Hand-over note: folding six-rotor farm drone with seed spreader

The customer is a farm-machinery brand. It sells through rural dealers, who also do the repairs. The users are contractors who sow rice and cover crops on ground too wet or steep for a tractor. Volume: 20,000 a year.

What they need:
- Carry 35 kg, or nominally 40 litres, of 0.5 to 5 mm grain, and report how much is left.
- Hover fully loaded for 0.13 h (7.8 min) on one battery.
- Weigh no more than 42 kg empty with battery, so that two people can lift it.
- Stand within 3.2 x 3.2 m ready to fly, and within 1.4 x 0.9 x 1.0 m folded, for a pickup.
- One person folds it without tools. No arm may come loose in flight, and the pilot must be warned of an unlocked one.
- Take their existing battery: 14S, 51.8 V, 29 Ah, 10.1 kg, body 91 x 254 x 270 mm, an 8 mm rail on each narrow side, blade contacts facing down. It is changed in the field without tools.
- The same aircraft sprays in other months. Its lances and 16 nozzles stay on while it sows; the liquid tank is off. The spreading system must come off as one unit without tools.
- Carry their two satellite antennas, upward and downward radars, and front and rear cameras.
- Survive dust, fertiliser, rain, hosing down and 40 °C.
- A dealer can replace a broken arm with hand tools.

Cost aim: USD 4,000 to make, without battery, for a shelf price near USD 12,000.

The maker is a general equipment firm with machining, welding, press work, plastics and rubber moulding, foundry, composites, thermoforming, tube and wire work, finishing and board assembly. Suppliers cover extrusions, motors, bearings, sensors, hydraulics and standard hardware.

**Design reasoning**

**Lifting 72 kg for eight minutes**

1. **Loads.** I budget 37.4 kg empty, so take-off is 37.4 + 35 = 72.4 kg, or 710 N. Each rotor hovers at 118 N. For climb and gusts I design the arms for 183 N a rotor. A hard landing at 3 g puts 72.4 x 9.81 x 3 / 4 = 533 N on each leg.

2. **Propeller: 965 mm.** The battery holds 51.8 x 29 = 1,502 Wh. At 11 kW that is 8.2 min.
   - A 760 mm propeller needs up to 965/760 = 1.27 times the power, which could cut the hover to 6.5 min.
   - A 1,100 mm propeller with the same tip gap makes the aircraft about 3.24 m wide.
   - At 965 mm the shafts stand 1,010 mm apart and the tips clear by 45 mm.

3. **Direct-drive motors.** A 77 rpm/V outrunner gives 9.55/77 = 0.124 N m per ampere, so 7.4 N m at 60 A. I estimate 8.2 N m at 183 N, hence 8.2 x 118/183 = 5.3 N m in hover. Full thrust is therefore for seconds only. The 8.6 N m peak at 70 A is just 5% above my estimate, so torque and thrust must be measured before release. Two 6001 bearings carry each shaft. A reducer would add weight and wear for torque that the motor already has.

4. **Moulded blades.** Carbon blades would be lighter, but twelve of them strain a USD 4,000 aircraft. I mould PA6-GF30, at least 5 mm at the thickest point of each section over the inner half. The blades pivot, so they can be laid together for folding. New blades need a spin test before flight, so the works spins every one past top speed.

**Six arms that must fold past each other**

5. **Carbon tubes, 50 x 1.5 mm.** Where a side tube leaves its socket it carries 183 N x 698 mm = 128 N m. Over 2,690 mm³ that is 47 MPa. Aluminium of the same size adds 0.95 kg over six arms, paid for in hover time.

6. **Tilted hinge pins.** The side hinges' pins stand about 450 mm apart, but the arms are 760 mm long. On upright pins, the front arm folding back and the rear arm folding forward would collide. I tilt the front pins 10° and the rear pins 17°. Folded over 108°, a front arm falls 760 x sin 10° x sin 108° = 125 mm along its length and a rear arm climbs about 210 mm. The end arms fold down and sideways.

7. **Hook and eccentric lever.** At full thrust the joint takes 139 N m. About the edge of its 54 mm ring, pin and latch share 139/0.027 = 5.1 kN, about 2.6 kN each. The lever preloads the hook to 2.7 kN and stops 8° past centre. With the lever open the sprung hook still holds until its tail is pressed. A screwed sleeve is simpler, but slow six times over and easy to leave half tight. A Hall switch reads a magnet in each hook.

**A body round a hopper and a battery**

8. **Two moulded end frames, two extruded beams.** The hopper needs an open middle. Machined plate frames cost too much; one moulding would need a tool over 750 mm long. Each glass-nylon frame carries three arms and is closed by a 3 mm aluminium deck, which takes the thrust of its walls. The beams are 25 x 64 mm. Three rotors at 183 N bend each with an estimated 125 N m, which is about 18 MPa at its cross holes.

9. **Battery behind the hopper.** It slides down between two guides onto a blade connector on the power board. Sprung noses hold its rails. Lifting it takes about 60 N over its 99 N weight.

10. **Skids on braced carbon legs.** Crossed braces stop the legs from spreading and carry the downward radar in the middle.

**Metering seed from 0.5 to 5 mm**

11. **Blown HDPE hopper on four load cells.** One hollow piece has no seams to trap seed. Four 50 kg cells report what is left. Four thumb nuts and one plug free hopper and spreader together.

12. **Spinning disc under a rotary gate.** A blower would need ducts and more battery power. The axes:
    - Disc: 248 mm, 1,300 rpm, 1.4 N m rated. Torque is flow x 136 rad/s x 0.124² m², so it handles at most 0.67 kg/s, before friction and the stirrer's share.
    - Gate: four windows, about 45 cm² in all, shut by 45° of turn. The geared servo gives 2 N m; the drag of the seed on the gate is to be tested.
    - Stirrer: 1,300/25 = 52 rpm, with a clutch that slips at 5 N m.

**Power, signals and hoses**

Each arm has an AWG10 pair for 35 A in hover. It runs inside tube and hinge; the front and nose arms' looms go on through the beams' 22 x 37 mm ducts. Speed controllers sit under the motors in finned cases. Hoses stay outside in rubber bands, where they can be replaced. The aircraft has no stop button, so the pilot's handset must have one, under a flap, that stops all six motors at once; the handset isn't in the model yet.

**Making it, 20,000 a year**

- Injection moulded: frames, covers, guides, blades, fenders, spreader.
- Blow moulded: hopper.
- Die-cast A380: hinge roots, knuckles, motor pods, motor bases and bells, leg clamps.
- Investment cast and hardened: hooks, lock levers.
- Extruded and sawn: beams, cross member.
- Stamped: decks, bearers, beam plates, backing rings.
- Bent tube: skids.
- Bought: carbon tubes, motor kits, bearings, spreader drive, servo, valves, nozzles, sensors.

**Assembly and service**

1. Bolt frames, beams and cross member; add guides, load cells and hinge roots.
2. Fit legs, braces, radar and skids.
3. Fit boards, cameras, manifolds and latch switches.
4. Build each arm with its motor and lance, pin it to its root, set the hook's pull.
5. Lower in the spreading system and tighten its thumb nuts.
6. Fit decks, covers and fenders, plug in the spreader, then fit blades and battery.

**Check against the brief**

- 35 kg: to be tested; the estimated 183 N a rotor gives 6 x 183 / 710 = 1.55 times the weight, for seconds, or 1.48 times if the aircraft weighs 40.5 kg empty.
- 40 litres: met; it holds 40.5. With upright walls 20 mm lower it would hold 38: 12.4 dm² x 0.2 dm = 2.5 litres less. The folded blades lie outside these walls.
- Stock report: to be tested; the load cells read true only in steady flight.
- 0.5 to 5 mm grain: to be tested, fine seed under the gate above all.
- Hover: probably missed, to be tested. At 37.4 kg the whole charge lasts 8.2 min. My sum of pieces and wiring is nearer 40.5 kg, which gives about 7.7 min with nothing in reserve. It must land itself before the charge runs out, so I ask the customer: less seed, or shorter flights?
- 42 kg: not shown; to be weighed. My 40.5 kg leaves 1.5 kg, from which the lever switches, arm fuses and stronger latches must still come.
- Open size: met, 2.86 x 2.68 m against 3.2 x 3.2 m.
- Folded size: to be tested. Arms and lances come to about 1.2 x 0.76 x 0.86 m. The front blades point outward while folding, about 1.4 m across, and must then be swung in.
- Folding without tools: to be tested; the 55 N at each lever is an estimate and will rise.
- No arm loose in flight: missed, for want of margin. The hook's preload of 2.7 kN is barely above its 2.6 kN share at full thrust. The preload must rise, how far is to be worked out; the levers then need more than 55 N.
- Warning of an unlocked arm: missed in part. The switch sees the hook, not the lever, and an open nose or tail lever stands in its rotor's disc. All six need a look before flight. Each lever needs its own switch, whose place and lead are to be worked out, and the motors must stay off until all twelve read shut.
- Battery fit: not shown. The guides stand 254.6 mm apart for a 254 mm body, so I need the customer's tolerance.
- Battery change, spreader removal: met; the one lifts out by its handle, the other after four thumb nuts and a plug.
- Lances with 16 nozzles, antennas, radars, cameras: met; 4 x 3 + 2 x 2 = 16 nozzles, and two each of the rest.
- Dust, fertiliser, rain, hosing, 40 °C: to be tested.
- Arm replacement: not shown yet; hand tools free the hinge pin, plugs and hose, but it is slow; a front arm's loom runs back to the rear frame. How a dealer sets the new hook's pull is to be worked out.
- USD 4,000: not costed. Moulded blades and frames, die-cast joints and sawn beams serve it.

A weak spot I can't accept: arm feeds have only the battery's protection, so each needs a fuse that carries full thrust, about 35 x (183/118)^1.5 = 68 A for seconds, but spares its wire. Its rating and its place on the power board are to be worked out. Another stays open: some inner ribs of the frames keep sharp corners, and need a radius like the 1.2 mm between the walls.

The model below doesn't have the handset with its stop button, the higher preload, the lever switches, the arm fuses or the ribs' radii yet, and all of them hold up release.

design.py (build123d, millimetres) builds the pieces and their assembly, and ends with product, the parts list, where each made piece names the folder of its shop programs. Its other words: bodies: what moves as one, the first standing still; joins: how the copies of a body hold; joints: a tree, each at 0 in the pose drawn; stops: copies that meet at the end of a range; couples: gears, screws, belts and cables; followers: pushed along until they touch; springs: their two ends; order: each copy with the way it comes from, and how far; show: about six seconds of the product at work; limbs: a latch, tab or flap that bends as part of its piece; carries: the load of its use; yearly: how many are made in a year; spec: the ratings, loads, sizes and flows of such a product; drives: what moves each axis; tools: tool points with their payload; balances: it walks, flies, swims or balances; unit: two parts of one bought reducer or screw; harnesses: wires and cables with their ends, holds and runs, cut to length. Part 1 of 5:

FILE: design.py
"""Folding six-rotor farm drone with a seed spreader of nominally 40 litres. The nose points along +x."""
import math
from collections import namedtuple
from functools import cache
from itertools import cycle

from build123d import *


CUT = Mode.SUBTRACT
DRAFT = 1
RIB_DRAFT = 0.5
SHUT_OFF = 4  # lean of the faces on which the halves of a mould slide shut
SIDES = (1, -1)
PITCH = {3: 0.5, 4: 0.7, 5: 0.8, 6: 1, 8: 1.25}
CLEAR = {3: 3.4, 4: 4.5, 5: 5.5, 6: 6.6, 8: 8.2}
PILOT = {2.9: 2.3, 3.5: 2.8, 4.2: 3.3, 4.8: 3.9}
Bore = namedtuple("Bore", "at along d depth kind", defaults=["drill"])  # kind: drill, flat, ream or tap


def sin(a):
    return math.sin(math.radians(a))


def cos(a):
    return math.cos(math.radians(a))


def tan(a):
    return math.tan(math.radians(a))


def polar(r, *angles):
    return [(r * cos(a), r * sin(a)) for a in angles]


def box(u0, u1, v0, v1, radius=0):
    return [(u0, v0, radius), (u1, v0, radius), (u1, v1, radius), (u0, v1, radius)]


def both_sides(half):
    return half + [(c[0], -c[1], *c[2:]) for c in reversed(half)]


def paired(*spots):
    """Each spot and its mirror image across y = 0."""
    return [(x, s * y) for x, y in spots for s in SIDES]


# Arm layout. An arm's frame: origin in the middle of the hinge's mating faces, x outward, z along the motor shaft.
FRAME_Z = 490  # underside of the end frames
ARM_Z = 46  # arm axes over that
SIDE_WALL, SIDE_HEADING = (248, 197), 71
NOSE_X, TAIL_X = 395, 350
SIDE_REACH, NOSE_REACH, TAIL_REACH = 760, 443, 488  # hinge to motor shaft
Root = namedtuple("Root", "length wedge fold sensor")  # a wedge leans the Hall switch inward, so it stands further out on that flange and its tip still faces the hook's magnet
SIDE_ROOT, END_ROOT = Root(30, 0, 108, (-35, 0)), Root(36, 8, 98, (-38, 0))  # fold angles and switches
FRONT_DIP, REAR_LIFT, END_ROLL = 10, 17, -65  # hinges are rolled so that the folded arms pass each other
ARM_D, ARM_WALL = 50, 1.5

# Hinge and latch: pin along z on the +y side, latch on the -y side
FLANGE_D, FLANGE_T, ROOT_BOLT_R = 84, 5, 36
ROOT_BOLTS = polar(ROOT_BOLT_R, 65, 115, 245, 295)
SENSOR_L, SENSOR_HOLE, SENSOR_LAND, SENSOR_TIP = 40, 6, 5, 11  # its tip stands so far behind the mating faces
ROOT_D, CABLE_WAY, ROOT_SPIGOT, SPIGOT_L = 54, 44, 50, 3
PIN_Y, PIN_D, PIN_L, EYE_R, TOE = 37, 8, 50, 9, 14
KNUCKLE_LUG, ROOT_LUG, EAR = (11, 17), (18.2, PIN_L / 2), (5.3, 12)
BUSH_D, BUSH_FLANGE = 10, 1
KNUCKLE_D, KNUCKLE_L, TUBE_SEAT, GLUE_GAP = 57, 62, 4, 0.2
KNUCKLE_BOLT_X, BOLT_PAD = 46, 29.5
# The sprung hook drops behind the eccentric waist of the lock lever. The lever draws it tight with 2.7 kN, barely above its 2.6 kN share at full thrust, and stops past dead centre.
# Shut, the waist lies in the hook's undercut and neither can let go; with the lever open the hook still holds until its tail is pressed.
LATCH_Y, LATCH_X, LATCH_BORE, LATCH_W, LATCH_OPEN, LATCH_PAD = -39, 34, 9, 10, 11, -31
LATCH_BACK, LATCH_EYE, HOOK_WRAP = -13, 7, 28
LEVER_X, LEVER_HUB, LEVER_SHAFT, LEVER_WAIST, OVER_CENTRE, LEVER_OPEN = 4, 17, 12, 8, 8, 66
LEVER_L, LEVER_Z, LEVER_TOP, LEVER_END, LEVER_STOP, CLIP_GROOVE, CLIP_Z = 96, (12.3, 16.3), 23, -15.5, -26, 9, (-13.6, -12.3)
ADJUSTER_D, ADJUSTER_THROW, ADJUSTER_END = 10, 0.4, -21  # the hook's pivot is an eccentric, which sets the pull and takes up wear
RUNNING_FIT, GRIND_STOCK = 0.05, 0.4
MAGNET_D, MAGNET_H, MAGNET_SUNK = 5, 1.5, 1.6
MAGNET_ALONG = 0.3  # of the hook's ramp from its top, where the shut hook's magnet faces the Hall switch
SPRING_X, SPRING_D, SPRING_WIRE, SPRING_SEATS = 52, 8, 0.9, (-29.5, -43)

# The pod's joint face and phase slot are closed with liquid gasket and every board is conformally coated; neither is drawn
# Motor pod: origin where the motor shaft crosses the arm's axis
POD_R, POD_WALL, POD_TOP, CASE_FLOOR, FIN_Z = 52, 2.5, 31, -15, -28
NECK_X, TUBE_END, POD_BOLT_X = -125, -56, -85
POD_EARS = paired((-112, 31.5), (40, 40))
MOUNT_EAR, CASE_EAR = 7, 5
MOTOR_BOLTS = polar(24, 45, 135, 225, 315)
PHASE_SLOT_Y = 41
BOARD_T = 1.6
ESC_R, ESC_Z, ESC_SCREWS = 45, -12, polar(40.5, 0, 130, 230)
THERMAL_PAD, THERMAL_PAD_T = box(-33, 33, -8, 24, 2), 3.5  # under all six transistors and the shunts, squeezed to 3
BRACKET_SCREWS = paired((0, 36))

# Outrunner motor, 100 x 18 stator, on two 6001 bearings, inside
STATOR_D, STATOR_BORE, STATOR_Z, STATOR_H, SLOTS, MAGNETS = 100, 66, 40, 18, 24, 28
BEARING_BORE, BEARING_D, BEARING_SEAT, BEARING_W, BEARING_RING, BEARING_Z = 12, 28, 27.98, 8, 17.1, (36, 54)
TOWER_D, TOWER_FOOT = 34, 28.5
BELL_D, YOKE_BORE, BELL_RIM, DECK_Z = 110, 106, 62, 72
SHAFT_HEAD, SHAFT_THREAD = 16, (28, 37.5)

# Propeller, 38 x 20 inch. Blades are paired by their moment and each bell is spin-balanced; its putty is not drawn
PROP_D, BLADE_PIVOT, BLADE_EYE, BLADE_ROOT_T, BLADE_SWING = 965, 32, 32, 9.3, 100.5
WASHER_T, CLAMP_T, CLAMP_POST, CLAMP_SCREWS = 1, 4, 22, paired((0, 24))
BLADE_SLEEVE, WAVE_GAP = 12, 0.7  # the bolt clamps a steel sleeve, on which the blade swings; a wave washer sets its drag
CLAMP_GAP, BLADE_Z = BLADE_ROOT_T + 2 * WASHER_T + WAVE_GAP, WASHER_T + BLADE_ROOT_T / 2
BLADE_ROWS = [  # distance from the pivot, leading edge, chord, thickness, pitch angle
    (34, 15.5, 31, 6.2, 0), (52, 17, 39, 5.8, 7), (75, 22, 56, 5.2, 16), (110, 28, 73, 5, 22), (160, 30, 78, 5, 21), (230, 27, 68, 5, 17),
    (300, 22, 56, 4.8, 13.5), (370, 16, 43, 4.1, 11.5), (420, 10, 32, 2.9, 10), (440, 5, 23, 2.1, 9.5), (PROP_D / 2 - BLADE_PIVOT, -1, 13, 1.6, 9.5)]

# Spray lances. They stay on the arms, dry, while it sows; the tank and pumps that feed the manifolds are left off
ROD_D, ROD_WALL, PIPE_D, PIPE_WALL = 12, 1.5, 10, 1
COLLAR_X, COLLAR_W, COLLAR_EAR, COLLAR_BOLT_Z = 570, 24, 5, 34
SIDE_ROD_TOP, SIDE_BOOM_Z, SIDE_NOZZLE = -30, -215, 165
LANCE_LEAN = {"front left": -7, "front right": 7}  # so that they fold past the rear legs
LANCE_PIVOT_Z, ROD_STUB, END_VALVE_Z = -102, 7, -168
FORK_Z, FORK_SPREAD, FORK_REACH = -298, 18, 66  # where the fork's legs part, their angle to its stem, and how far down them the nozzles' adapters sit
FITTING_D, FORK_BORE, STEM_SOCKET, LEG_SOCKET, VALVE_OUTLET = 15, 6, (8, 20), (20, 32), (-14, -26)  # push-in sockets for 10 pipe, from seat to mouth
NOZZLE_THREAD, NOZZLE_SEAT = 12, (-11, -20)  # M12 x 1.5, from its shoulder to its end
ROD_SEAT, PIPE_SEAT, COLLET_BITE, HOSE_PORT, BRACKET_FOOT = 18, 7, 0.15, (0, 18, 24), LANCE_PIVOT_Z - 24
SIDE_ROD_L, END_ROD_L = SIDE_ROD_TOP - SIDE_BOOM_Z - ROD_SEAT, LANCE_PIVOT_Z + ROD_STUB - END_VALVE_Z - ROD_SEAT
BOOM_PIPE_L, FORK_PIPE_L, FORK_LEG_L = SIDE_NOZZLE - 2 * PIPE_SEAT, END_VALVE_Z + VALVE_OUTLET[0] - FORK_Z - STEM_SOCKET[0], FORK_REACH + PIPE_SEAT - LEG_SOCKET[0]

# End frames and covers. Both ends are drawn with the outer end along +x and z = 0 under the floor; the rear is turned round.
FRAME_H, FRAME_WALL, FLOOR_T, PLATE_T = 95, 3.5, 3, 5
FRONT_BAY, REAR_BAY = 172, 205  # walls that face the hopper bay
WELL_X, WELL_Y = 265, 133  # battery well in the rear frame
FACET = [(SIDE_WALL[0] + s * sin(SIDE_HEADING), SIDE_WALL[1] - s * cos(SIDE_HEADING)) for s in (52, -47)]  # wall that carries a side arm
FRONT_PLAN = both_sides([(NOSE_X, 52, 20), (374, 200, 22), (330, 205, 10), (*FACET[0], 6), (*FACET[1], 8), (FRONT_BAY, FACET[1][1], 8)])
REAR_PLAN = both_sides([(TAIL_X, 52, 20), (338, 205, 12), (320, 205, 8), (*FACET[0], 6), (*FACET[1], 5), (REAR_BAY, 190, 20), (REAR_BAY, WELL_Y, 6), (WELL_X, WELL_Y, 12)])
FRONT_RIM = both_sides([(NOSE_X + 3, 52, 24), (378, 215, 28), (FRONT_BAY - 3, 215, 11)])
REAR_RIM = both_sides([(TAIL_X + 3, 52, 24), (341, 215, 16), (REAR_BAY - 4, 215, 7), (REAR_BAY - 4, WELL_Y - 2, 9), (WELL_X - 2, WELL_Y - 2, 10)])
FRONT_CROWN = [(116, both_sides([(350, 48, 30), (338, 206, 34), (171, 206, 14)])), (125, both_sides([(302, 44, 30), (296, 184, 30), (182, 184, 14)]))]
REAR_CROWN = [(116, both_sides([(343, 50, 24), (331, 206, 22), (216, 206, 12), (216, WELL_Y, 9), (WELL_X - 2, WELL_Y, 11)])),
              (125, both_sides([(322, 46, 24), (313, 186, 22), (234, 186, 12), (234, WELL_Y + 4, 9), (WELL_X + 1, WELL_Y + 4, 13)]))]
COVER_T, COVER_TOP, SKIRT_Z, CHEEK_Z, GASKET_T, GASKET_SQUEEZE = 2, 125, 91, 48, 2, 0.7
FRONT_TOWERS, REAR_TOWERS = paired((192, 108), (350, 176)), paired((322, 141))  # cover screws
HORN_SCREWS, SEAL_T = paired((290, 203)), 0.5  # hold the rear cover down beside the battery
DECK_T, DECK_GAP = 3, 0.8  # screwed-down plates that close each frame into a box
DECK_SEAT = FRAME_H - DECK_T
GUSSET_L, GUSSET_T = 22, 4.4  # a pair behind each beam's end leads its moment into floor and deck
BEAM_GUSSETS, DECK_TOWER, FRAME_COVE = 4, 10.8, 1.2
FRONT_WINDOWS = [box(216, 250, -112, 112, 16), box(290, 355, -105, 105, 25), *[box(217, 247, s * 140, s * 170, 14) for s in SIDES]]
REAR_WINDOWS = [box(296, 324, s * 62, s * 130, 13) for s in SIDES]
FRONT_BELLY = both_sides([(391, 52, 20), (371, 197, 24), (330, 201, 14), (310, 122, 10), (180, 122, 16)])
REAR_BELLY = both_sides([(347, 52, 20), (341, 122, 16), (268, 122, 14)])
BELLY_H, FRONT_BELLY_SCREWS, REAR_BELLY_SCREWS = 40, paired((215, 100), (352, 120)), paired((320, 100))
CAMERA_BACK, CAMERA_SCREWS_Y, CAMERA_LEAD_Y = 24, 30, 14
MANIFOLD_X, MANIFOLD_SCREWS_Y = 288, 12
DECK_X, ANTENNA_Y, VENT_Y, VENT = 232, 155, 77, (42, 29)
BOARD_Z = 18
FLIGHT_BOARD, FLIGHT_SCREWS = box(205, 295, -70, 70, 4), paired((211, 64), (289, 64))
POWER_BOARD = both_sides([(334, 41, 2), (327, 41, 3), (327, 59, 3), (334, 59, 2), (334, 124, 4), (272, 124, 4)])  # notched round two towers
POWER_SCREWS = paired((278, 118), (328, 118), (313, 40))
RADIO_X, RADIO_Y, RADIO_SCREWS = 338, 72, [(338, 44), (338, 100)]
IMU_AT, IMU_PLAN, GEL_PADS, GEL_H = (330, -18), box(-20, 20, -20, 20, 4), paired((-14, 14), (14, 14)), 6  # the inertial sensors ride on a weight on gel, at 22 Hz
SPREADER_SOCKET, RADAR_GROMMET, SOCKET_THREAD = (214, -141), (224, -162), 17  # M17 x 1 circular connectors
HOSE_Y = -62  # the end arms' hoses
BLADE_SOCKET_X, RISER, RISER_FOOT, RISER_SEAL = 284, box(-10, 10, -33, 33, 3), 4, 4  # battery connector
RISER_SCREWS = paired((BLADE_SOCKET_X, 39))

# Side beams and what they carry
BEAM_Y, BEAM_Z, BEAM_LIP, BEAM_WALL = (148, 173), (496, 560), 193, 1.5
BEAM_MID, BEAM_PORTS = sum(BEAM_Y) / 2, (BEAM_Z[0] + 6.5, BEAM_Z[1] - 6.5)
DUCT_Z, DUCT_WINDOW, DUCT_LIFT, SCREW_ACCESS = sum(BEAM_Z) / 2, box(-9.5, 9.5, -16, 16, 7), 7.5, 12  # two looms lie one over the other in each beam
GUSSET_Y = (BEAM_Y[0] - 2, BEAM_Y[1] + 2)
FRONT_GUSSETS, REAR_GUSSETS = (  # from the wall to the tower that a deck screw goes into
    [[(x, s * y) for x, y in line] for line in (*[((bay + 1.2, y), (bay + GUSSET_L, y)) for y in GUSSET_Y], ((302.5, 182.6), (311, 171.5)), ((nose - 1.4, 50), (nose - 15, 50))) for s in SIDES]
    for bay, nose in ((FRONT_BAY, NOSE_X), (REAR_BAY, TAIL_X)))
FRONT_DECK_SCREWS, REAR_DECK_SCREWS = ([tower for _, tower in gussets] for gussets in (FRONT_GUSSETS, REAR_GUSSETS))
CROSS_X, CROSS_Z = -160, (505, 551)
GUIDE_X, RAIL_Z, BATTERY_Y, BATTERY_Z = -186, (500, 600), 127, (390, 660)
FENDER_SCREWS, FENDER_FLARE, FENDER_FLANGE = (-130, 130), 33, 24
CELL_Y, CELL_FIXED, CELL_FREE, CELL_END, CELL_W = 184.5, 35, 75, 7.6, 12.7  # 55 x 12.7 x 12.7 load cells, holes 40 apart
CELL_GAP, CELL_H = 0.5, 14.5  # overloaded, a cell's free end lands on the beam's lip
BEARER_T, BEARER, BEARER_RIVETS = 3, box(-90, 90, 149, 197, 8), [(s * x, y) for s in SIDES for x, y in ((15, 187), (78, 160))]  # plates under the hopper's ledges

# Hopper and lid
HOPPER_WALL, LEDGE_Z, HOPPER_TOP = 2.4, BEAM_Z[1] + CELL_H + BEARER_T, 815
SHOULDER_H, HOPPER_FLAT = 70, both_sides([(88, 149, 62), (-131, 149, 38)])  # the walls roll over into the flat under the lid
HOPPER_ROWS = [  # height, half length, half width, corner radius
    (378, 54, 54, 52), (462, 149, 135, 55), (LEDGE_Z - 1.4, 150, 143, 55), (LEDGE_Z, 151.4, 144.4, 56.4), (LEDGE_Z, 153, 199, 60), (596, 156, 217, 82), (HOPPER_TOP - SHOULDER_H, 156, 217, 100)]
NECK_R, NECK_Z, NECK_GROOVE, GROOVE_R = 63.5, 362, (370, 380), 59.5
LID_X, LID_L, LID_W, LID_R, LID_TOP = -39, 86, 141, 30, 832
RIM_TOP, MOUTH_INSET = HOPPER_TOP + 3, 22
LID_HINGE, LID_EARS, LID_OPEN = (-134, 826), 70, 210  # it lies back against the rim's ears
RIM_RIVETS, RIVET_HOLE = paired((LID_X - LID_L + 12.5, 100), (LID_X + LID_L - 12.5, 100)), 4.2

# Landing gear
LEG_D, LEG_WALL, LEG_TOP, LEG_KNEE = 28, 1.5, (260, 160, FRAME_Z), (317, 213, 240)
SKID_D, SKID_WALL, SKID_Z, SKID_BEND = 25, 1.5, 20, 56
SKID_KICK, SKID_TOE = 65, 441  # so far under the front knee it kicks forward, toward a corner at this x; the rear end runs straight on, clear of the folded tail motor
LEG_WAY = (Vector(LEG_KNEE) - Vector(LEG_TOP)).normalized()
LEG_LEAN, LEG_L = LEG_WAY.get_angle(Vector(0, 0, -1)), (Vector(LEG_KNEE) - Vector(LEG_TOP)).length
LEG_SPLAY = math.degrees(math.atan2(LEG_WAY.Y, LEG_WAY.X))
SOCKET_EARS, SOCKET_T, SOCKET_SEAT, SOCKET_L, SOCKET_BOLT = polar(24, 90, 180, 270), 7, 12, 62, 42
LEG_SCREWS = paired(*[(LEG_TOP[0] + x, LEG_TOP[1] + y) for x, y in polar(24, *[LEG_SPLAY + a for a in (90, 180, 270)])])
BRACE_D, BRACE_IN, BRACE_OUT = 20, 20, 19
BRACE_WAY = Vector(-LEG_KNEE[0], -LEG_KNEE[1]).normalized()
BRACE_HEADING, BRACE_ANGLE = math.degrees(math.atan2(LEG_KNEE[1], LEG_KNEE[0])), BRACE_WAY.get_angle(-LEG_WAY)
BRACE_L = math.hypot(*LEG_KNEE[:2]) - BRACE_IN - BRACE_OUT
CLAMP_WALL, TEE_L, TEE_BRANCH, TEE_EAR, TEE_PAD, TEE_BOLTS = 2.3, 42, 58, 5, 16.5, paired((0, 26))
TEE_SLIT = 0.3  # left between the halves, so that the screws squeeze the tubes
TEE_EARS = paired((20.5, 35)) + [(50 * sin(BRACE_ANGLE) + s * 16.5 * cos(BRACE_ANGLE), 50 * cos(BRACE_ANGLE) - s * 16.5 * sin(BRACE_ANGLE)) for s in SIDES]
HUB_R, HUB_T, HUB_BRANCH, HUB_SCREWS = 36, 3.5, 54, [(30, 0), (-30, 0), (0, 24), (0, -24)]
BRACE_BOLT, HUB_PAD = 45, 12.8
RADAR_D, RADAR_Z = 75, (132, 227)
FEET_X, FOOT_L = (310, -270), 42

# Spreader
DISC_R, DISC_Z, DISC_T, VANES = 124, 277, 2.5, 6
GUARD_R, GUARD_Z, SKIRT_R, SKIRT_TOP, COLLAR_R, COLLAR_Z = 127, 304, 100, 324, 67.5, (368, 383)
THROAT_R, HEAD_WALL, HEAD_SCREWS = 64, 2.5, polar(94, -35, 35, 145, 215)
OUTLET, OUTLET_SPAN, OUTLETS, GATE_TRAVEL = (27, 62), 41.5, range(0, 360, 90), 45  # 44.6 cm2 in all
MODULE, GATE_TEETH, PINION_TEETH, GEAR_W, GATE_T = 1.5, 96, 24, 6, 2.6
PINION_Y, DRUM_D = -MODULE * (GATE_TEETH + PINION_TEETH) / 2, 47
DRIVE_D, DRIVE_Z, DRIVE_SCREWS, DRIVE_LEAD_Z, STIRRER_Z = 52, (312, 462), polar(14.5, 90, 210, 330), 330, 465
DRIVE_STAYS, STAY_Z, SEAL_BORE, DRIVE_LEAD_D = (40, 140, 270), (346, 360), 8.5, 4
BOX_X, BOX_Y, BOX_Z, BOX_COVER, BOX_FLANGE = 45, -106, (320, 380), 22, 3
BOX_PLAN = box(1 - BOX_X, BOX_X - 1, *BOX_Z, 5)
BOX_SCREWS = [(s * 39.5, z) for s in SIDES for z in (BOX_Z[0] + 5.5, BOX_Z[1] - 5.5)]
BOX_SOCKET, BOX_WINDOW, BOX_FEET = (-22, 360), box(-34, -14, 321.5, 336, 3), [(s * (BOX_X + 2), -97) for s in SIDES]
SERVO_Z, SERVO_LUG, SERVO_SCREWS = 322, 332, [(-14.5, PINION_Y), (34.5, PINION_Y)]
PADDLE_AT = (-26, -64, 346)
SPREADER_BOARD, SPREADER_SCREWS, SPREADER_BOARD_Y = box(-35, 35, 338, 378, 2), [(-6, 373.5), (30.5, 373.5), (30.5, 342.5)], BOX_Y - 4
KNOB_Z, KNOB_NUT_Y, KNOB_L = sum(NECK_GROOVE) / 2, 70.5, 20  # its tip passes through the wall of the hopper's neck and takes the drive's torque

# Fasteners: diameter and length. Screws in tapped metal and the shaft nuts are set with thread locker, which is listed as no join
CAP_SCREWS = {
    "Beam screw": (6, 20), "Cross screw": (4, 35), "Guide screw": (4, 40), "Root screw": (5, 14), "Knuckle bolt": (5, 70), "Pod bolt": (5, 70),
    "Pod screw": (4, 12), "Motor screw": (5, 12), "Clamp screw": (4, 25), "Collar screw": (4, 16), "Bracket screw": (4, 10), "Lance bolt": (4, 25),
    "Socket screw": (5, 10), "Leg bolt": (4, 40), "Tee screw": (3, 10), "Tee bolt": (4, 35), "Hub screw": (4, 16), "Brace bolt": (4, 35), "Camera screw": (3, 10),
    "Cell screw": (5, 14), "Drive screw": (4, 10), "Pinion screw": (3, 8)}
BUTTON_SCREWS = {
    "Blade bolt": (8, 25), "Controller screw": (3, 8)}
TAPPING_SCREWS = {
    "Fender screw": (3.5, 6.5), "Board screw": (2.9, 9.5), "Manifold screw": (3.5, 13), "Cover screw": (3.5, 16), "Horn screw": (3.5, 9.5), "Belly screw": (3.5, 13),
    "Head screw": (2.9, 9.5), "Servo screw": (2.9, 9.5), "Spreader board screw": (2.9, 8), "Box screw": (2.9, 9.5), "Deck screw": (4.8, 16), "Riser screw": (4.2, 16)}
LOCK_NUTS = {
    "Guide nut": 4, "Hinge nut": 6, "Latch nut": 6, "Knuckle nut": 5, "Pod nut": 5, "Collar nut": 4, "Lance nut": 4, "Brace nut": 4, "Disc nut": 6, "Stirrer nut": 6}

# Sockets on the boards, in each board's coordinates
ESC_PORTS = {"J1": (-37.5, 4.5), "J2": (-37.5, -4.5), "J3": (-34, -17.5), "J4": (-11, 34), "J5": (0, 34), "J6": (11, 34)}
OUTLET_Y, ARM_OUTLETS = 90, [(303, -1), (303, 1), (324, -1), (282, 1), (282, -1), (324, 1)]  # x and side of each arm's sockets
POWER_PORTS = {**{f"J{k + 1}": (x, s * OUTLET_Y) for k, (x, s) in enumerate(ARM_OUTLETS)}, **{f"J{k + 11}": (x, s * (OUTLET_Y + 18)) for k, (x, s) in enumerate(ARM_OUTLETS)},
               "J7": (296, 58), "J8": (322, 18), "J17": (326, 66), "J18": (328, -72), "J19": (322, -18)}
FLIGHT_PORTS = {"J1": (238, -60), "J2": (218, -38), "J3": (266, -63), "J4": (214, 0), "J5": (286, 6), "J6": (284, 40), "J7": (262, 63), "J8": (278, -63), "J9": (286, -8),
                "J10": (244, 62), "J11": (244, -40), "J12": (224, 62), "J13": (224, 50), "J14": (214, -22), "J15": (228, -22), "J16": (252, -17)}
IMU_PORT = (-8, 0)
SPREADER_PORTS = {"J2": (-28, 344.5), "J3": (-7.5, 343), "J4": (2, 343)}
WIRE_HOLE, XT90_PITCH, XT90_HOLE, BLADE_PITCH, BUS_Y, BUS_POST = 4.4, 10.9, 5.4, 5.5, 18, 8
LOOM_D, TRUNK_D, HOSE_D, CLIP_T, LOOM_GROMMET_X, ROOT_GROMMET_X = 11.2, 7.9, 6, 1.2, -135, -22
BAND_W, BAND_EYE = 8, 29.5
SIDE_BANDS, END_BANDS = [(170, 0), (275, 45), (380, 80), (485, 45)], [(150, -45), (290, 0)]  # along the arm, and round it from below
THROTTLE_PINS, SENSOR_PINS, RADAR_PINS, CAMERA_PINS = "CAN_H CAN_L {} GND", "VHALL {} GND", "{} CAN2_H CAN2_L GND", "VCAM {} LIGHT GND"
TRUNK_PINS = "VSPR VSPR +15V FLIGHT_A CAN_H CAN2_H VIDEO2 LATCH4 LATCH6 PWM1 PWM3 PWM5 GND GND VRADAR FLIGHT_B CAN_L CAN2_L GND LATCH5 LIGHT PWM2 PWM4 PWM6"
SPREADER_PINS, RADIO_PINS, CELL_PINS = "VSPR VSPR VSPR CAN2_H GND GND GND CAN2_L", "VRADIO RADIO_TX RADIO_RX VIDEO1 VIDEO2 GND", "EXC CELL_P CELL_N GND"
IMU_PINS = "+3V3 IMU1_CS SCK MISO MOSI IMU_INT IMU2_CS GND"
DRIVE_PINS, SERVO_PINS, PADDLE_PINS = "VSPR DISC_PWM GND DISC_TACH", "SERVO +6V GND", "+6V PADDLE"

# ---------------------------------------------------------------- features that many pieces share


def anticlockwise(corners):
    return corners if sum(a[0] * b[1] - a[1] * b[0] for a, b in zip(corners, corners[1:] + corners[:1])) > 0 else corners[::-1]


def outline(corners, on=Plane.XY):
    """A sketch through corners (u, v) or (u, v, radius)."""
    corners, ends, edges = anticlockwise(corners), [], []
    points = [Vector(*c[:2]) for c in corners]
    for before, corner, after, c in zip(points[-1:] + points[:-1], points, points[1:] + points[:1], corners):
        back, ahead, radius = (before - corner).normalized(), (after - corner).normalized(), c[2] if len(c) > 2 else 0
        half = back.get_angle(ahead) / 2
        ends.append([corner + leg * (radius / tan(half)) for leg in (back, ahead)])
        if radius:
            edges.append(Edge.make_three_point_arc(ends[-1][0], corner + (back + ahead).normalized() * (radius / sin(half) - radius), ends[-1][1]))
    edges += [Edge.make_line(a[1], b[0]) for a, b in zip(ends, ends[1:] + ends[:1])]
    return on * Face(Wire(edges))


def inset(corners, by):
    """The outline moved inward; its radii follow."""
    corners, moved = anticlockwise(corners), []
    for a, b, c in zip(corners[-1:] + corners[:-1], corners, corners[1:] + corners[:1]):
        into, away = Vector(b[0] - a[0], b[1] - a[1]).normalized(), Vector(c[0] - b[0], c[1] - b[1]).normalized()
        step = Vector(-into.Y - away.Y, into.X + away.X) * (by / (1 + into.dot(away)))
        radius = max(b[2] - math.copysign(1, into.cross(away).Z) * by, min(b[2], 0.4)) if len(b) > 2 and b[2] else 0
        moved.append((b[0] + step.X, b[1] + step.Y, radius))
    return moved


def pad(corners, z0, z1, draft=DRAFT, on=Plane.XY, mode=Mode.ADD):
    """An extrusion that narrows from z0 toward z1."""
    foot = outline(corners, on.offset(z0))
    if draft:
        return loft([foot, outline(inset(corners, abs(z1 - z0) * tan(draft)), on.offset(z1))], ruled=True, mode=mode)
    return extrude(foot, abs(z1 - z0), dir=(on.z_dir * (z1 - z0)).normalized(), mode=mode)


def stack(levels, mode=Mode.ADD):
    """A ruled loft through (z, outline) levels."""
    return loft([outline(corners, Plane.XY.offset(z)) for z, corners in levels], ruled=True, mode=mode)


def turned(profile, on=Plane.XY, mode=Mode.ADD):
    """A profile of (radius, height) revolved about the plane's normal."""
    return revolve(outline(profile, Plane(on.origin, on.x_dir, -on.y_dir)), Axis(on.origin, on.z_dir), mode=mode)


def posts(spots, d, z0, z1, draft=DRAFT, on=Plane.XY, mode=Mode.ADD):
    """Round bosses or cored holes, d across at z0, that narrow toward z1."""
    high = abs(z1 - z0)
    feet = [Plane(on.from_local_coords((x, y, z0)), on.x_dir, on.z_dir * (z1 - z0)) for x, y in spots]
    add([Solid.make_cone(d / 2, d / 2 - high * tan(draft), high, foot) if draft else Solid.make_cylinder(d / 2, high, foot) for foot in feet], mode=mode)


def post(d, z0, z1, draft=0, on=Plane.XY, mode=Mode.ADD):
    posts([(0, 0)], d, z0, z1, draft, on, mode)


def ribs(lines, thick, z0, z1, draft=RIB_DRAFT, mode=Mode.ADD):
    """Straight ribs between pairs of points, with softened ends."""
    made = []
    for a, b in lines:
        run = Vector(b) - Vector(a)
        made.append(pad(box(0, run.length, -thick / 2, thick / 2, 0.45 * thick), z0, z1, draft, Plane(a, run, (0, 0, 1)), Mode.PRIVATE))
    add(made, mode=mode)


def lugs(corners, inner, outer, parting, at=0):
    """A pair of plates at ±z, drawn along x from the parting; they span inner to outer at x = at."""
    grown = lambda x: (abs(at - parting) - abs(x - parting)) * tan(RIB_DRAFT)
    xs = [min(c[0] for c in corners) - 20, parting, max(c[0] for c in corners) + 20]
    wedge = pad([(x, inner - grown(x)) for x in xs] + [(x, outer + grown(x)) for x in xs[::-1]], -200, 200, 0, Plane.XZ, Mode.PRIVATE)
    plate = (pad(corners, 0, outer + 5, 0, mode=Mode.PRIVATE) & wedge).solid()
    add([plate, plate.mirror(Plane.XY)])


def sectors(r0, r1, span, headings, z0, z1, corner, draft=DRAFT):
    """Windows in the shape of ring sectors, which narrow from z0 toward z1."""
    with BuildSketch() as window:
        Circle(r1)
        Circle(r0, mode=CUT)
        Polygon((0, 0), *polar(2 * r1, 90 - span / 2, 90 + span / 2), align=None, mode=Mode.INTERSECT)
        fillet(window.vertices(), corner)
    tool = extrude(Pos(0, 0, z0) * window.sketch.face(), abs(z1 - z0), dir=(0, 0, z1 - z0), taper=draft, mode=Mode.PRIVATE)
    add([Rot(0, 0, a - 90) * tool for a in headings], mode=CUT)


def drill(bores):
    """Drilled, flat-bottomed, reamed and tapped holes; threads are plain, at the major diameter."""
    tools = []
    for b in bores:
        r = b.d / 2
        if b.kind == "tap":
            core, end = r - PITCH[b.d] / 2, b.depth + 2 * PITCH[b.d]
            profile = [(r, b.depth), (core, b.depth), (core, end), (0, end + 0.6 * core)]
        else:
            profile = [(r, b.depth), (0, b.depth + 0.6 * r * (b.kind != "flat"))]
        tools.append(turned([(0, -0.5), (r, -0.5), *profile], Plane(b.at, z_dir=b.along), Mode.PRIVATE))
    add(tools, mode=CUT)


def gate_land(at, out, into, wide, deep):
    """The flat at which a gate is trimmed off."""
    pad(box(-2, 0, -wide / 2, wide / 2), 0, deep, 2, Plane(at, out, into))


def blend(part, heights, radius):
    """Rounds the level edges at these heights."""
    fillet([e for e in part.edges() if any(all(abs((e @ t).Z - z) < 1e-3 for t in (0, 0.5, 1)) for z in heights)], radius)


def cove(part, radius, where=lambda edge: True):
    """Rounds the sharp inside corners."""
    beside = {}
    for face in part.faces():
        for edge in face.edges():
            beside.setdefault(edge, []).append(face.normal_at(edge @ 0.5))
    fillet([e for e, n in beside.items() if n[0].get_angle(n[-1]) > 30 and n[0].cross(n[-1]).dot(e % 0.5) < 0 and where(e)], radius)


def spot(frame, *point):
    return tuple((frame * Pos(*point)).position)


def way(frame, *direction):
    return tuple((frame * Pos(*direction)).position - frame.position)


def aimed(point, direction):
    """The place of a piece whose z axis points that way."""
    return Plane(point, z_dir=direction).location


UP, DOWN = (0, 0, 1), (0, 0, -1)

# ---------------------------------------------------------------- standard parts


@cache
def make_cap_screw(d, length):
    """ISO 4762."""
    head, key = {3: (5.5, 2.5), 4: (7, 3), 5: (8.5, 4), 6: (10, 5)}[d]
    with BuildPart() as screw:
        turned([(0, -length), (d / 2, -length), (d / 2, 0), (head / 2, 0), (head / 2, 0.9 * d), (0.45 * head, d), (0, d)])
        pad(polar(key / 2 / cos(30), *range(0, 360, 60)), d, 0.45 * d, 0, mode=CUT)
    return screw.part


@cache
def make_button_screw(d, length):
    """ISO 7380."""
    head, key = {3: (5.7, 2), 4: (7.6, 2.5), 8: (14, 5)}[d]
    with BuildPart() as screw:
        turned([(0, -length), (d / 2, -length), (d / 2, 0), (head / 2, 0), (0.45 * head, 0.22 * d), (0.22 * head, 0.55 * d), (0, 0.55 * d)])
        pad(polar(key / 2 / cos(30), *range(0, 360, 60)), 0.55 * d, 0.15 * d, 0, mode=CUT)
    return screw.part


@cache
def make_tapping_screw(d, length):
    with BuildPart() as screw:
        turned([(0, -length), (0.1 * d, -length), (d / 2, 0.8 * d - length), (d / 2, 0), (0.95 * d, 0), (0.95 * d, 0.48 * d), (0.62 * d, 0.83 * d), (0, 0.83 * d)])
    return screw.part


@cache
def make_lock_nut(d):
    """ISO 10511."""
    flats, high, over_all = {4: (7, 3.2, 5), 5: (8, 4.7, 6.2), 6: (10, 5.2, 7)}[d]
    with BuildPart() as nut:
        pad(polar(flats / 2 / cos(30), *range(0, 360, 60)), 0, high, 0)
        post(0.94 * flats, high, over_all, 18)
        post(d, 0, over_all, mode=CUT)
    return nut.part


@cache
def make_thin_nut(d):
    """ISO 4035."""
    flats, high = {5: (8, 2.7), 6: (10, 3.2), 10: (16, 5), 16: (24, 8)}[d]
    with BuildPart() as nut:
        pad(polar(flats / 2 / cos(30), *range(0, 360, 60)), 0, high, 0)
        post(d, 0, high, mode=CUT)
    return nut.part


def make_sleeve(d, bore, length, bores=()):
    """A pin, washer, ring or length of tube, standing on z = 0."""
    with BuildPart() as sleeve:
        with BuildSketch():
            Circle(d / 2)
            if bore:
                Circle(bore / 2, mode=CUT)
        extrude(amount=length)
        if bores:
            drill(bores)
    return sleeve.part


# ---------------------------------------------------------------- folding joint


def flange_plane(root):
    """The face that lies on the frame's wall, seen from the hinge."""
    return Plane(Rot(-END_ROLL, 0, 0) * Pos(-root.length, 0, 0) * Rot(0, root.wedge, 0) * Rot(END_ROLL, 0, 0) * Plane.YZ.location)


def root_bores(root):
    wall = flange_plane(root)
    through = lambda at, d, kind: Bore(tuple(wall.from_local_coords(at)), tuple(wall.z_dir), d, FLANGE_T + 2 * (kind == "tap"), kind)
    return [*[through(at, CLEAR[5], "drill") for at in ROOT_BOLTS], through(root.sensor, 5, "tap"),
            Bore((0, PIN_Y, ROOT_LUG[1]), DOWN, PIN_D, PIN_L + 2, "ream"), Bore((LEVER_X, LATCH_Y, EAR[1]), DOWN, LEVER_SHAFT, 2 * EAR[1] + 2, "ream")]


def root_gate(root):
    wall = flange_plane(root)
    return wall.from_local_coords((0, FLANGE_D / 2 + 0.6)), wall.y_dir, wall.z_dir, 9, 2


def make_root(root, machined=True):
    wall, back = flange_plane(root), -root.length - 8
    lean, ear = -back * tan(DRAFT), -LATCH_Y - KNUCKLE_D / 2
    toe_x, toe_y = -TOE * sin(root.fold), PIN_Y + TOE * cos(root.fold)
    shelf = lambda x: (x, toe_y + (toe_x - x) * tan(DRAFT))
    with BuildPart() as part:
        post(ROOT_D, 0, back, -DRAFT, Plane.YZ)
        lugs([(back, 8), (0, 8), (0, PIN_Y - EYE_R), (EYE_R, PIN_Y - EYE_R + 0.2, 8.5), (EYE_R, PIN_Y + EYE_R - 0.2, 8.5), (back, PIN_Y + EYE_R + lean)], *ROOT_LUG, back)
        lugs([(back, toe_y - 6.9), (-10.5, toe_y - 6.6), shelf(-10.5), shelf(back)], 13, ROOT_LUG[0] + 1, back)  # the folded arm's toe lands here
        lugs([(back, -20), (back, 1 - FLANGE_D / 2), (LEVER_X - 1, LATCH_Y - ear), (LEVER_X + ear, LATCH_Y - ear + 0.2, 10), (LEVER_X + ear, LATCH_Y + ear - 0.2, 10),
              (0, LATCH_Y + ear), (0, -20)], *EAR, back, LEVER_X)
        lugs([(back, -17), (back, LEVER_STOP - lean + 0.12), (0, LEVER_STOP + 0.12), (0, -17)], EAR[1] - 1, LEVER_Z[1], back)  # the open lever's heel lands here
        split(bisect_by=wall)
        post(FLANGE_D, 0, FLANGE_T, 10, wall)
        if root.wedge:
            pad(box(root.sensor[0] - SENSOR_LAND, root.sensor[0], -8, 8), 0, FLANGE_T, DRAFT, wall)  # land for the Hall switch, between the lever's ears
        post(ROOT_SPIGOT - 0.1, 0, -SPIGOT_L, 10, wall)
        gate_land(*root_gate(root))
        split(bisect_by=Plane.XY.offset(FLANGE_D / 2 + 0.2), keep=Keep.BOTTOM)
        turned([(0, back), (CABLE_WAY / 2, back), (CABLE_WAY / 2 + 1, -1), (CABLE_WAY / 2 + 2, 0), (0, 0)], Plane.YZ, CUT)
        if machined:
            drill(root_bores(root))
    return part.part


def make_side_root(machined=True):
    return make_root(SIDE_ROOT, machined)


def make_end_root(machined=True):
    return make_root(END_ROOT, machined)


KNUCKLE_BORES = [Bore((0, PIN_Y, KNUCKLE_LUG[1]), DOWN, BUSH_D, 2 * KNUCKLE_LUG[1] + 2, "ream"),
                 *[Bore((LATCH_X, LATCH_Y + ADJUSTER_THROW, s * EAR[1]), (0, 0, -s), d, 9, "ream") for s, d in zip(SIDES, (ADJUSTER_D, 6))],
                 *[Bore((KNUCKLE_BOLT_X, 0, s * BOLT_PAD), (0, 0, -s), 5.2, 8) for s in SIDES],
                 Bore((SPRING_X, LATCH_PAD, 0), (0, 1, 0), SPRING_D + 0.5, SPRING_SEATS[0] - LATCH_PAD, "flat")]


def make_knuckle(machined=True):
    with BuildPart() as ears:
        lugs([(20, 16.5), (9 - LATCH_Y, LATCH_X - 8, 9), (9 - LATCH_Y, LATCH_X + 7, 9), (20, 58)], *EAR, 20, -LATCH_Y)
        lugs([(17, 53), (-LEVER_STOP, 53.2), (-LEVER_STOP, 59.8), (17, 60)], EAR[0] + 1, LEVER_Z[1], 17)  # the shut lever lands here
    with BuildPart() as knuckle:
        post(KNUCKLE_D, 0, KNUCKLE_L, 0.75, Plane.YZ)
        land = BOLT_PAD + KNUCKLE_BOLT_X * tan(RIB_DRAFT)
        pad(box(-7, 7, -land, land, 1.5), 0, KNUCKLE_L, RIB_DRAFT, Plane.YZ)  # lands for the cross bolt
        pad(box(19.6, KNUCKLE_L - 0.4, -7, 7), 22, -LATCH_PAD, DRAFT, Plane.XZ)  # land for the spring and the latch's stops
        add(ears.part.rotate(Axis.Z, -90))
        lugs([(0, 14), (44, 14), (44, 21), (6, PIN_Y + TOE - 0.2, 4), (0, PIN_Y + TOE), (0, PIN_Y + EYE_R), (-EYE_R, PIN_Y + EYE_R - 0.2, 8.5),
              (-EYE_R, PIN_Y - EYE_R + 0.2, 8.5), (0, PIN_Y - EYE_R)], *KNUCKLE_LUG, 0)
        turned([(0, 0), (CABLE_WAY / 2 + 2, 0), (CABLE_WAY / 2, 2), (CABLE_WAY / 2 + 0.2, TUBE_SEAT), (ARM_D / 2 - 1.5, TUBE_SEAT),
                (ARM_D / 2 - 0.2, KNUCKLE_L), (0, KNUCKLE_L)], Plane.YZ, CUT)
        if machined:
            r = (ARM_D + GLUE_GAP) / 2
            turned([(0, TUBE_SEAT), (r, TUBE_SEAT), (r, KNUCKLE_L - 0.5), (r + 0.5, KNUCKLE_L), (0, KNUCKLE_L)], Plane.YZ, CUT)
            drill(KNUCKLE_BORES)
    return knuckle.part


LEVER_THROW, HOOK_SEAT = (LEVER_SHAFT - RUNNING_FIT - LEVER_WAIST) / 2 - 0.05, Vector(LEVER_X - LATCH_X, 0)
WAIST, WAIST_OPEN = (Vector(at) for at in polar(LEVER_THROW, 180 + OVER_CENTRE, 180 + OVER_CENTRE - LEVER_OPEN))
LATCH_DROP = round(math.degrees((WAIST_OPEN - WAIST).Y / (HOOK_SEAT + WAIST_OPEN).length), 1)  # the hook follows the waist as the lever opens
RAMP = [(HOOK_SEAT.X - 9, 3), (HOOK_SEAT.X - 19, -6.5)]
MAGNET_SEAT = Plane(Vector(RAMP[0]) * (1 - MAGNET_ALONG) + Vector(RAMP[1]) * MAGNET_ALONG, UP, (Vector(RAMP[1]) - RAMP[0]).cross(Vector(UP)))
LATCH_BORES = [Bore((0, 0, LATCH_W / 2), DOWN, LATCH_BORE, LATCH_W + 2, "ream"), Bore(tuple(MAGNET_SEAT.origin), tuple(-MAGNET_SEAT.z_dir), MAGNET_D + 0.1, MAGNET_SUNK, "flat")]


def make_latch(machined=True):
    """Hook lever, origin on its pivot. The ramp on its nose rides over the waist as the arm opens; its seat wraps past the line of pull, so that load draws it in."""
    tail, nib = SPRING_SEATS[1] - LATCH_Y, 27
    nib_y = (LATCH_PAD - LATCH_Y - nib * sin(LATCH_OPEN)) / cos(LATCH_OPEN)
    side = [(*RAMP[0], 0.6), (*RAMP[1], 1.5), (HOOK_SEAT.X - 10, LATCH_BACK, 5), (-22, LATCH_BACK, 30), (0, -LATCH_EYE), (28, -LATCH_EYE, 10), (40, -10.5, 1), (41, -7.5, 1),
            (nib, tail, 1), (nib, nib_y), (nib - 3, nib_y, 0.5), (nib - 3.5, tail, 1), (LATCH_EYE, tail, 1), (LATCH_EYE, LATCH_EYE, 6.9), (-14, LATCH_EYE, 1), (-18, RAMP[0][1])]
    with BuildPart() as latch:
        pad(side, -LATCH_W / 2, LATCH_W / 2, 0)
        with BuildSketch():
            with BuildLine():
                seat = CenterArc(HOOK_SEAT, LEVER_THROW + LEVER_WAIST / 2, 180 - HOOK_WRAP, HOOK_WRAP + OVER_CENTRE)
                throat = CenterArc(HOOK_SEAT + WAIST, LEVER_WAIST / 2, 180 + OVER_CENTRE, 90 - OVER_CENTRE)
                shank = FilletPolyline(throat @ 1, (-25, (throat @ 1).Y), (-18, RAMP[0][1]), radius=8)
                Polyline(shank @ 1, (-18, LATCH_EYE), ((seat @ 0).X, LATCH_EYE), seat @ 0)
            make_face()
        extrude(amount=LATCH_W, both=True, mode=CUT)
        posts([(SPRING_X - LATCH_X, 0)], 5, 1 - tail, -tail - 3, 6, Plane.XZ)  # spring peg
        if machined:
            drill(LATCH_BORES)
        else:
            post(LATCH_BORE - 1.5, -LATCH_W, LATCH_W, mode=CUT)
    return latch.part


LEVER_HEEL = Vector(-10, LEVER_STOP - LATCH_Y - 3).rotate(Axis.Z, LEVER_OPEN)


def make_lock_lever(machined=True):
    """Origin on its shaft. The handle runs beside the hook and is cranked out to a finger plate; it takes 55 N to shut."""
    stock, edge, (low, high) = 0 if machined else 2 * GRIND_STOCK, LEVER_STOP - LATCH_Y, LEVER_Z
    with BuildPart() as lever:
        post(LEVER_SHAFT - RUNNING_FIT + stock, LEVER_END, low)
        post(2 * LEVER_SHAFT, -EAR[0] - 0.3, EAR[0] + 0.3, mode=CUT)
        posts([(WAIST.X, WAIST.Y)], LEVER_WAIST + stock, -EAR[0] - 1, EAR[0] + 1, 0)
        turned(box(CLIP_GROOVE / 2, LEVER_SHAFT, *CLIP_Z), mode=CUT)
        post(LEVER_HUB, low, LEVER_TOP)
        pad([(0, -6), (LEVER_HEEL.length, -3), (LEVER_HEEL.length, 3), (0, 6)], low, high, 0, Plane((0, 0, 0), LEVER_HEEL, UP))
        posts([(LEVER_HEEL.X, LEVER_HEEL.Y)], 6, low, high, 0)
        pad([(4, -7), (23, edge - 7, 10), (58, edge - 7, 10), (75, -5, 6), (LEVER_L, -5, 1), (LEVER_L, 1, 3), (78, 1, 6), (61, edge, 12), (12, edge, 15), (-2, 7.5)], low, high, 0)
        pad(box(LEVER_L - 17, LEVER_L - 1, low + 1, LEVER_TOP, 2), 2, 5, 0, Plane.XZ)
    return lever.part


def make_lever_clip():
    """DIN 6799."""
    with BuildPart() as clip:
        turned(box(CLIP_GROOVE / 2, 9.25, 0, 1.1))
        pad(box(0, 10, -3.8, 3.8), 0, 1.1, 0, mode=CUT)
    return clip.part


ADJUSTER_KEY, ADJUSTER_SEAT = 5, LATCH_BORE - 0.2  # the hook is hardened after reaming


def make_latch_pin():
    """Turned by a hex key to set the pull; its nut then clamps it to the knuckle's ear."""
    with BuildPart() as pin:
        post(ADJUSTER_D - RUNNING_FIT, EAR[0], EAR[1])
        posts([(0, -ADJUSTER_THROW)], ADJUSTER_SEAT, -EAR[0], EAR[0], 0)
        turned([(0, ADJUSTER_END), (2.4, ADJUSTER_END), (3, ADJUSTER_END + 0.6), (3, -EAR[0]), (0, -EAR[0])])
        pad(polar(ADJUSTER_KEY / 2 / cos(30), *range(0, 360, 60)), EAR[1], EAR[1] - 4, 0, mode=CUT)
    return pin.part


def make_latch_spring():
    return make_sleeve(SPRING_D, SPRING_D - 2 * SPRING_WIRE, SPRING_SEATS[0] - SPRING_SEATS[1])


def make_hinge_bush():
    with BuildPart() as bush:
        turned([(PIN_D / 2 + 0.03, -5.5), (BUSH_D / 2, -5.5), (BUSH_D / 2, 0), (7.5, 0), (7.5, BUSH_FLANGE), (PIN_D / 2 + 0.03, BUSH_FLANGE)])
    return bush.part


def make_hinge_pin():
    """ISO 7379 shoulder screw."""
    with BuildPart() as pin:
        turned([(0, -PIN_L - 11), (3, -PIN_L - 11), (3, -PIN_L), (PIN_D / 2 - 0.01, -PIN_L), (PIN_D / 2 - 0.01, 0), (6.5, 0), (6.5, 5), (6, 5.5), (0, 5.5)])
        pad(polar(2 / cos(30), *range(0, 360, 60)), 5.5, 2.2, 0, mode=CUT)
    return pin.part

RING_PLAN, RING_BORE = both_sides([(37, 15, 20), (19, 39, 10), (-19, 39, 10), (-46, 7, 14)]), 54
RING_SLOT = box(END_ROOT.sensor[0] - SENSOR_HOLE / 2, SIDE_ROOT.sensor[0] + SENSOR_HOLE / 2, -SENSOR_HOLE / 2, SENSOR_HOLE / 2, 2.5)  # passes the Hall switch of either root


def make_backing_ring():
    with BuildPart() as ring:
        pad(RING_PLAN, 0, PLATE_T, 0)
        post(RING_BORE, 0, PLATE_T, mode=CUT)
        posts(ROOT_BOLTS, 5, 0, PLATE_T, 0, mode=CUT)
        pad(RING_SLOT, 0, PLATE_T, 0, mode=CUT)
    return ring.part


def make_arm_tube(reach, roll):
    """Carbon tube along x; the knuckle's bolt hole is turned with the hinge."""
    pin = Vector(0, -sin(roll), cos(roll))
    with BuildPart() as tube:
        turned(box(ARM_D / 2 - ARM_WALL, ARM_D / 2, TUBE_SEAT, reach + TUBE_END), Plane.YZ)
        drill([Bore(Vector(KNUCKLE_BOLT_X, 0, 0) + pin * ARM_D, -pin, 5.2, 2 * ARM_D), Bore((reach + POD_BOLT_X, 0, ARM_D), DOWN, 5.2, 2 * ARM_D)])
    return tube.part


# ---------------------------------------------------------------- motor pod


def pod_neck(side, end, ear):
    """One half of the sleeve that grips the arm tube, with its screw ears."""
    turned([(0, NECK_X - 1.5), (ARM_D / 2 + POD_WALL, NECK_X), (ARM_D / 2 + POD_WALL, end, 2), (0, end + 1.5)], Plane.YZ)
    split(bisect_by=Plane.XY, keep=Keep.TOP if side > 0 else Keep.BOTTOM)
    posts([(POD_BOLT_X, 0)], 14, side * 20, side * BOLT_PAD, 3)
    for x, y in POD_EARS:
        out = Vector(max(x, 0), y).normalized()
        pad(box(-9, 5, -5, 5, 4.9), 0, side * ear, 2, Plane((x, y), out, UP))


def pod_saddle(end):
    r = ARM_D / 2
    turned([(0, NECK_X - 2), (r + 0.8, NECK_X - 2), (r, NECK_X + 1), (r, TUBE_END), (CABLE_WAY / 2, TUBE_END + 0.3), (CABLE_WAY / 2, end, 1), (0, end + 1.2)], Plane.YZ, CUT)


MOUNT_GATE, CASE_GATE = [((POD_R + 0.2, 0, 0), (1, 0, 0), into, 16, 2.2) for into in (UP, DOWN)]
MOUNT_BORES = [*[Bore((x, y, 0), UP, 4, MOUNT_EAR + 1.5, "tap") for x, y in POD_EARS],
               *[Bore((x, y, ESC_Z + BOARD_T), UP, 3, 8, "tap") for x, y in ESC_SCREWS], Bore((POD_BOLT_X, 0, BOLT_PAD), DOWN, 5.2, 8)]


def make_motor_mount(machined=True):
    ceiling = POD_TOP - 3
    with BuildPart() as mount:
        pod_neck(1, -38, MOUNT_EAR)
        turned([(0, 0), (POD_R, 0), (POD_R - 1, POD_TOP, 4), (0, POD_TOP)])
        gate_land(*MOUNT_GATE)
        turned([(0, 0), (POD_R - POD_WALL, 0), (POD_R - POD_WALL - 1, ceiling, 1.5), (0, ceiling)], mode=CUT)
        pod_saddle(-35)
        posts(ESC_SCREWS, 7.4, ceiling, ESC_Z + BOARD_T, 0.8)
        post(TOWER_D + 0.2, POD_TOP, ceiling, -3, mode=CUT)  # pilots the motor
        posts(MOTOR_BOLTS, CLEAR[5], POD_TOP, ceiling, -3, mode=CUT)
        pad(box(-10, 10, PHASE_SLOT_Y - 4, PHASE_SLOT_Y + 4, 3.9), ceiling, POD_TOP, 3, mode=CUT)
        if machined:
            drill(MOUNT_BORES)
    return mount.part


CASE_BORES = [*[Bore((x, y, FIN_Z), UP, 4, 8.5, "tap") for x, y in BRACKET_SCREWS], Bore((POD_BOLT_X, 0, -BOLT_PAD), UP, 5.2, 8)]


def make_controller_case(machined=True):
    bottom = CASE_FLOOR - POD_WALL
    with BuildPart() as case:
        pod_neck(-1, -37, CASE_EAR)
        turned([(0, 0), (POD_R, 0), (POD_R - 0.8, bottom, 4), (0, bottom)])
        gate_land(*CASE_GATE)
        half = lambda y: math.sqrt((POD_R - 7) ** 2 - y * y)
        ribs([((-half(y), y), (half(y), y)) for y in range(-36, 37, 9)], 2.6, bottom + 1, FIN_Z, 2.5)  # cooling fins
        posts(BRACKET_SCREWS, 8.6, bottom + 1, FIN_Z, 2)
        turned([(0, 0), (POD_R - POD_WALL, 0), (POD_R - POD_WALL - 0.8, CASE_FLOOR, 1.5), (0, CASE_FLOOR)], mode=CUT)
        pod_saddle(-40)
        posts(POD_EARS, CLEAR[4], -CASE_EAR, 0, -3, mode=CUT)
        if machined:
            drill(CASE_BORES)
    return case.part


def make_board(corners, screws, *holes):
    with BuildPart() as board:
        pad(corners, 0, BOARD_T, 0)
        for spots, d in [(screws, 3.2), *holes]:
            posts(spots, d, 0, BOARD_T, 0, mode=CUT)
    return board.part


def make_speed_controller():
    with BuildPart() as board:
        post(2 * ESC_R, 0, BOARD_T)
        posts(ESC_SCREWS, 3.2, 0, BOARD_T, 0, mode=CUT)
        posts([at for ref, at in ESC_PORTS.items() if ref != "J3"], WIRE_HOLE, 0, BOARD_T, 0, mode=CUT)
    return board.part


def make_block(corners, high):
    with BuildPart() as block:
        pad(corners, 0, high, 0)
    return block.part


# ---------------------------------------------------------------- motor and propeller

BASE_BORES = [Bore((x, y, POD_TOP), UP, 5, 11, "tap") for x, y in MOTOR_BOLTS]
BASE_LAND, BASE_SHOULDER = 25, 70
BASE_GATE = ((BASE_SHOULDER / 2 + 0.5, 0, POD_TOP), (1, 0, 0), UP, 9, 2.2)


def make_motor_base(machined=True):
    """A tower for the bearings inside a ring for the stator."""
    seat, bore, floor = STATOR_BORE / 2, BEARING_SEAT / 2, POD_TOP + 2.5
    low, high, top = BEARING_Z[0] + BEARING_W, BEARING_Z[1], STATOR_Z + STATOR_H - 4
    if machined:
        ring = [(seat, STATOR_Z), (seat, top - 0.5), (seat - 0.5, top)]
        seats = [(bore + 0.5, BELL_RIM), (bore, BELL_RIM - 0.5), (bore, high), (BASE_LAND / 2 + 0.4, high), (BASE_LAND / 2, low), (bore, low), (bore, TOWER_FOOT + 0.5), (bore + 0.5, TOWER_FOOT)]
    else:
        ring = [(seat + 0.7, STATOR_Z), (seat + 0.3, top)]
        seats = [(bore - 0.3, BELL_RIM), (bore - 0.8, high), (BASE_LAND / 2 + 0.4, high), (BASE_LAND / 2, low), (bore - 0.9, low), (bore - 0.3, TOWER_FOOT + 0.8), (bore + 0.5, TOWER_FOOT)]
    with BuildPart() as base:
        turned([(TOWER_D / 2 - 0.2, TOWER_FOOT), (TOWER_D / 2, POD_TOP), (BASE_SHOULDER / 2 + 0.3, POD_TOP), (BASE_SHOULDER / 2, STATOR_Z), *ring,
                (seat - 2, top), (seat - 2.7, floor, 1), (TOWER_D / 2 + 0.2, floor, 1), (TOWER_D / 2 - 0.6, BELL_RIM), *seats])
        gate_land(*BASE_GATE)
        ribs([polar(15.5, a) + polar(seat - 1, a) for a in (45, 135, 225, 315)], 2.8, floor - 1, top - 4, 1.5)
        posts(MOTOR_BOLTS, 9.4, floor - 1, POD_TOP + 16, 1.5)
        if machined:
            drill(BASE_BORES)
        else:
            posts(MOTOR_BOLTS, 3.8, POD_TOP, POD_TOP + 11, 2.5, mode=CUT)
    return base.part
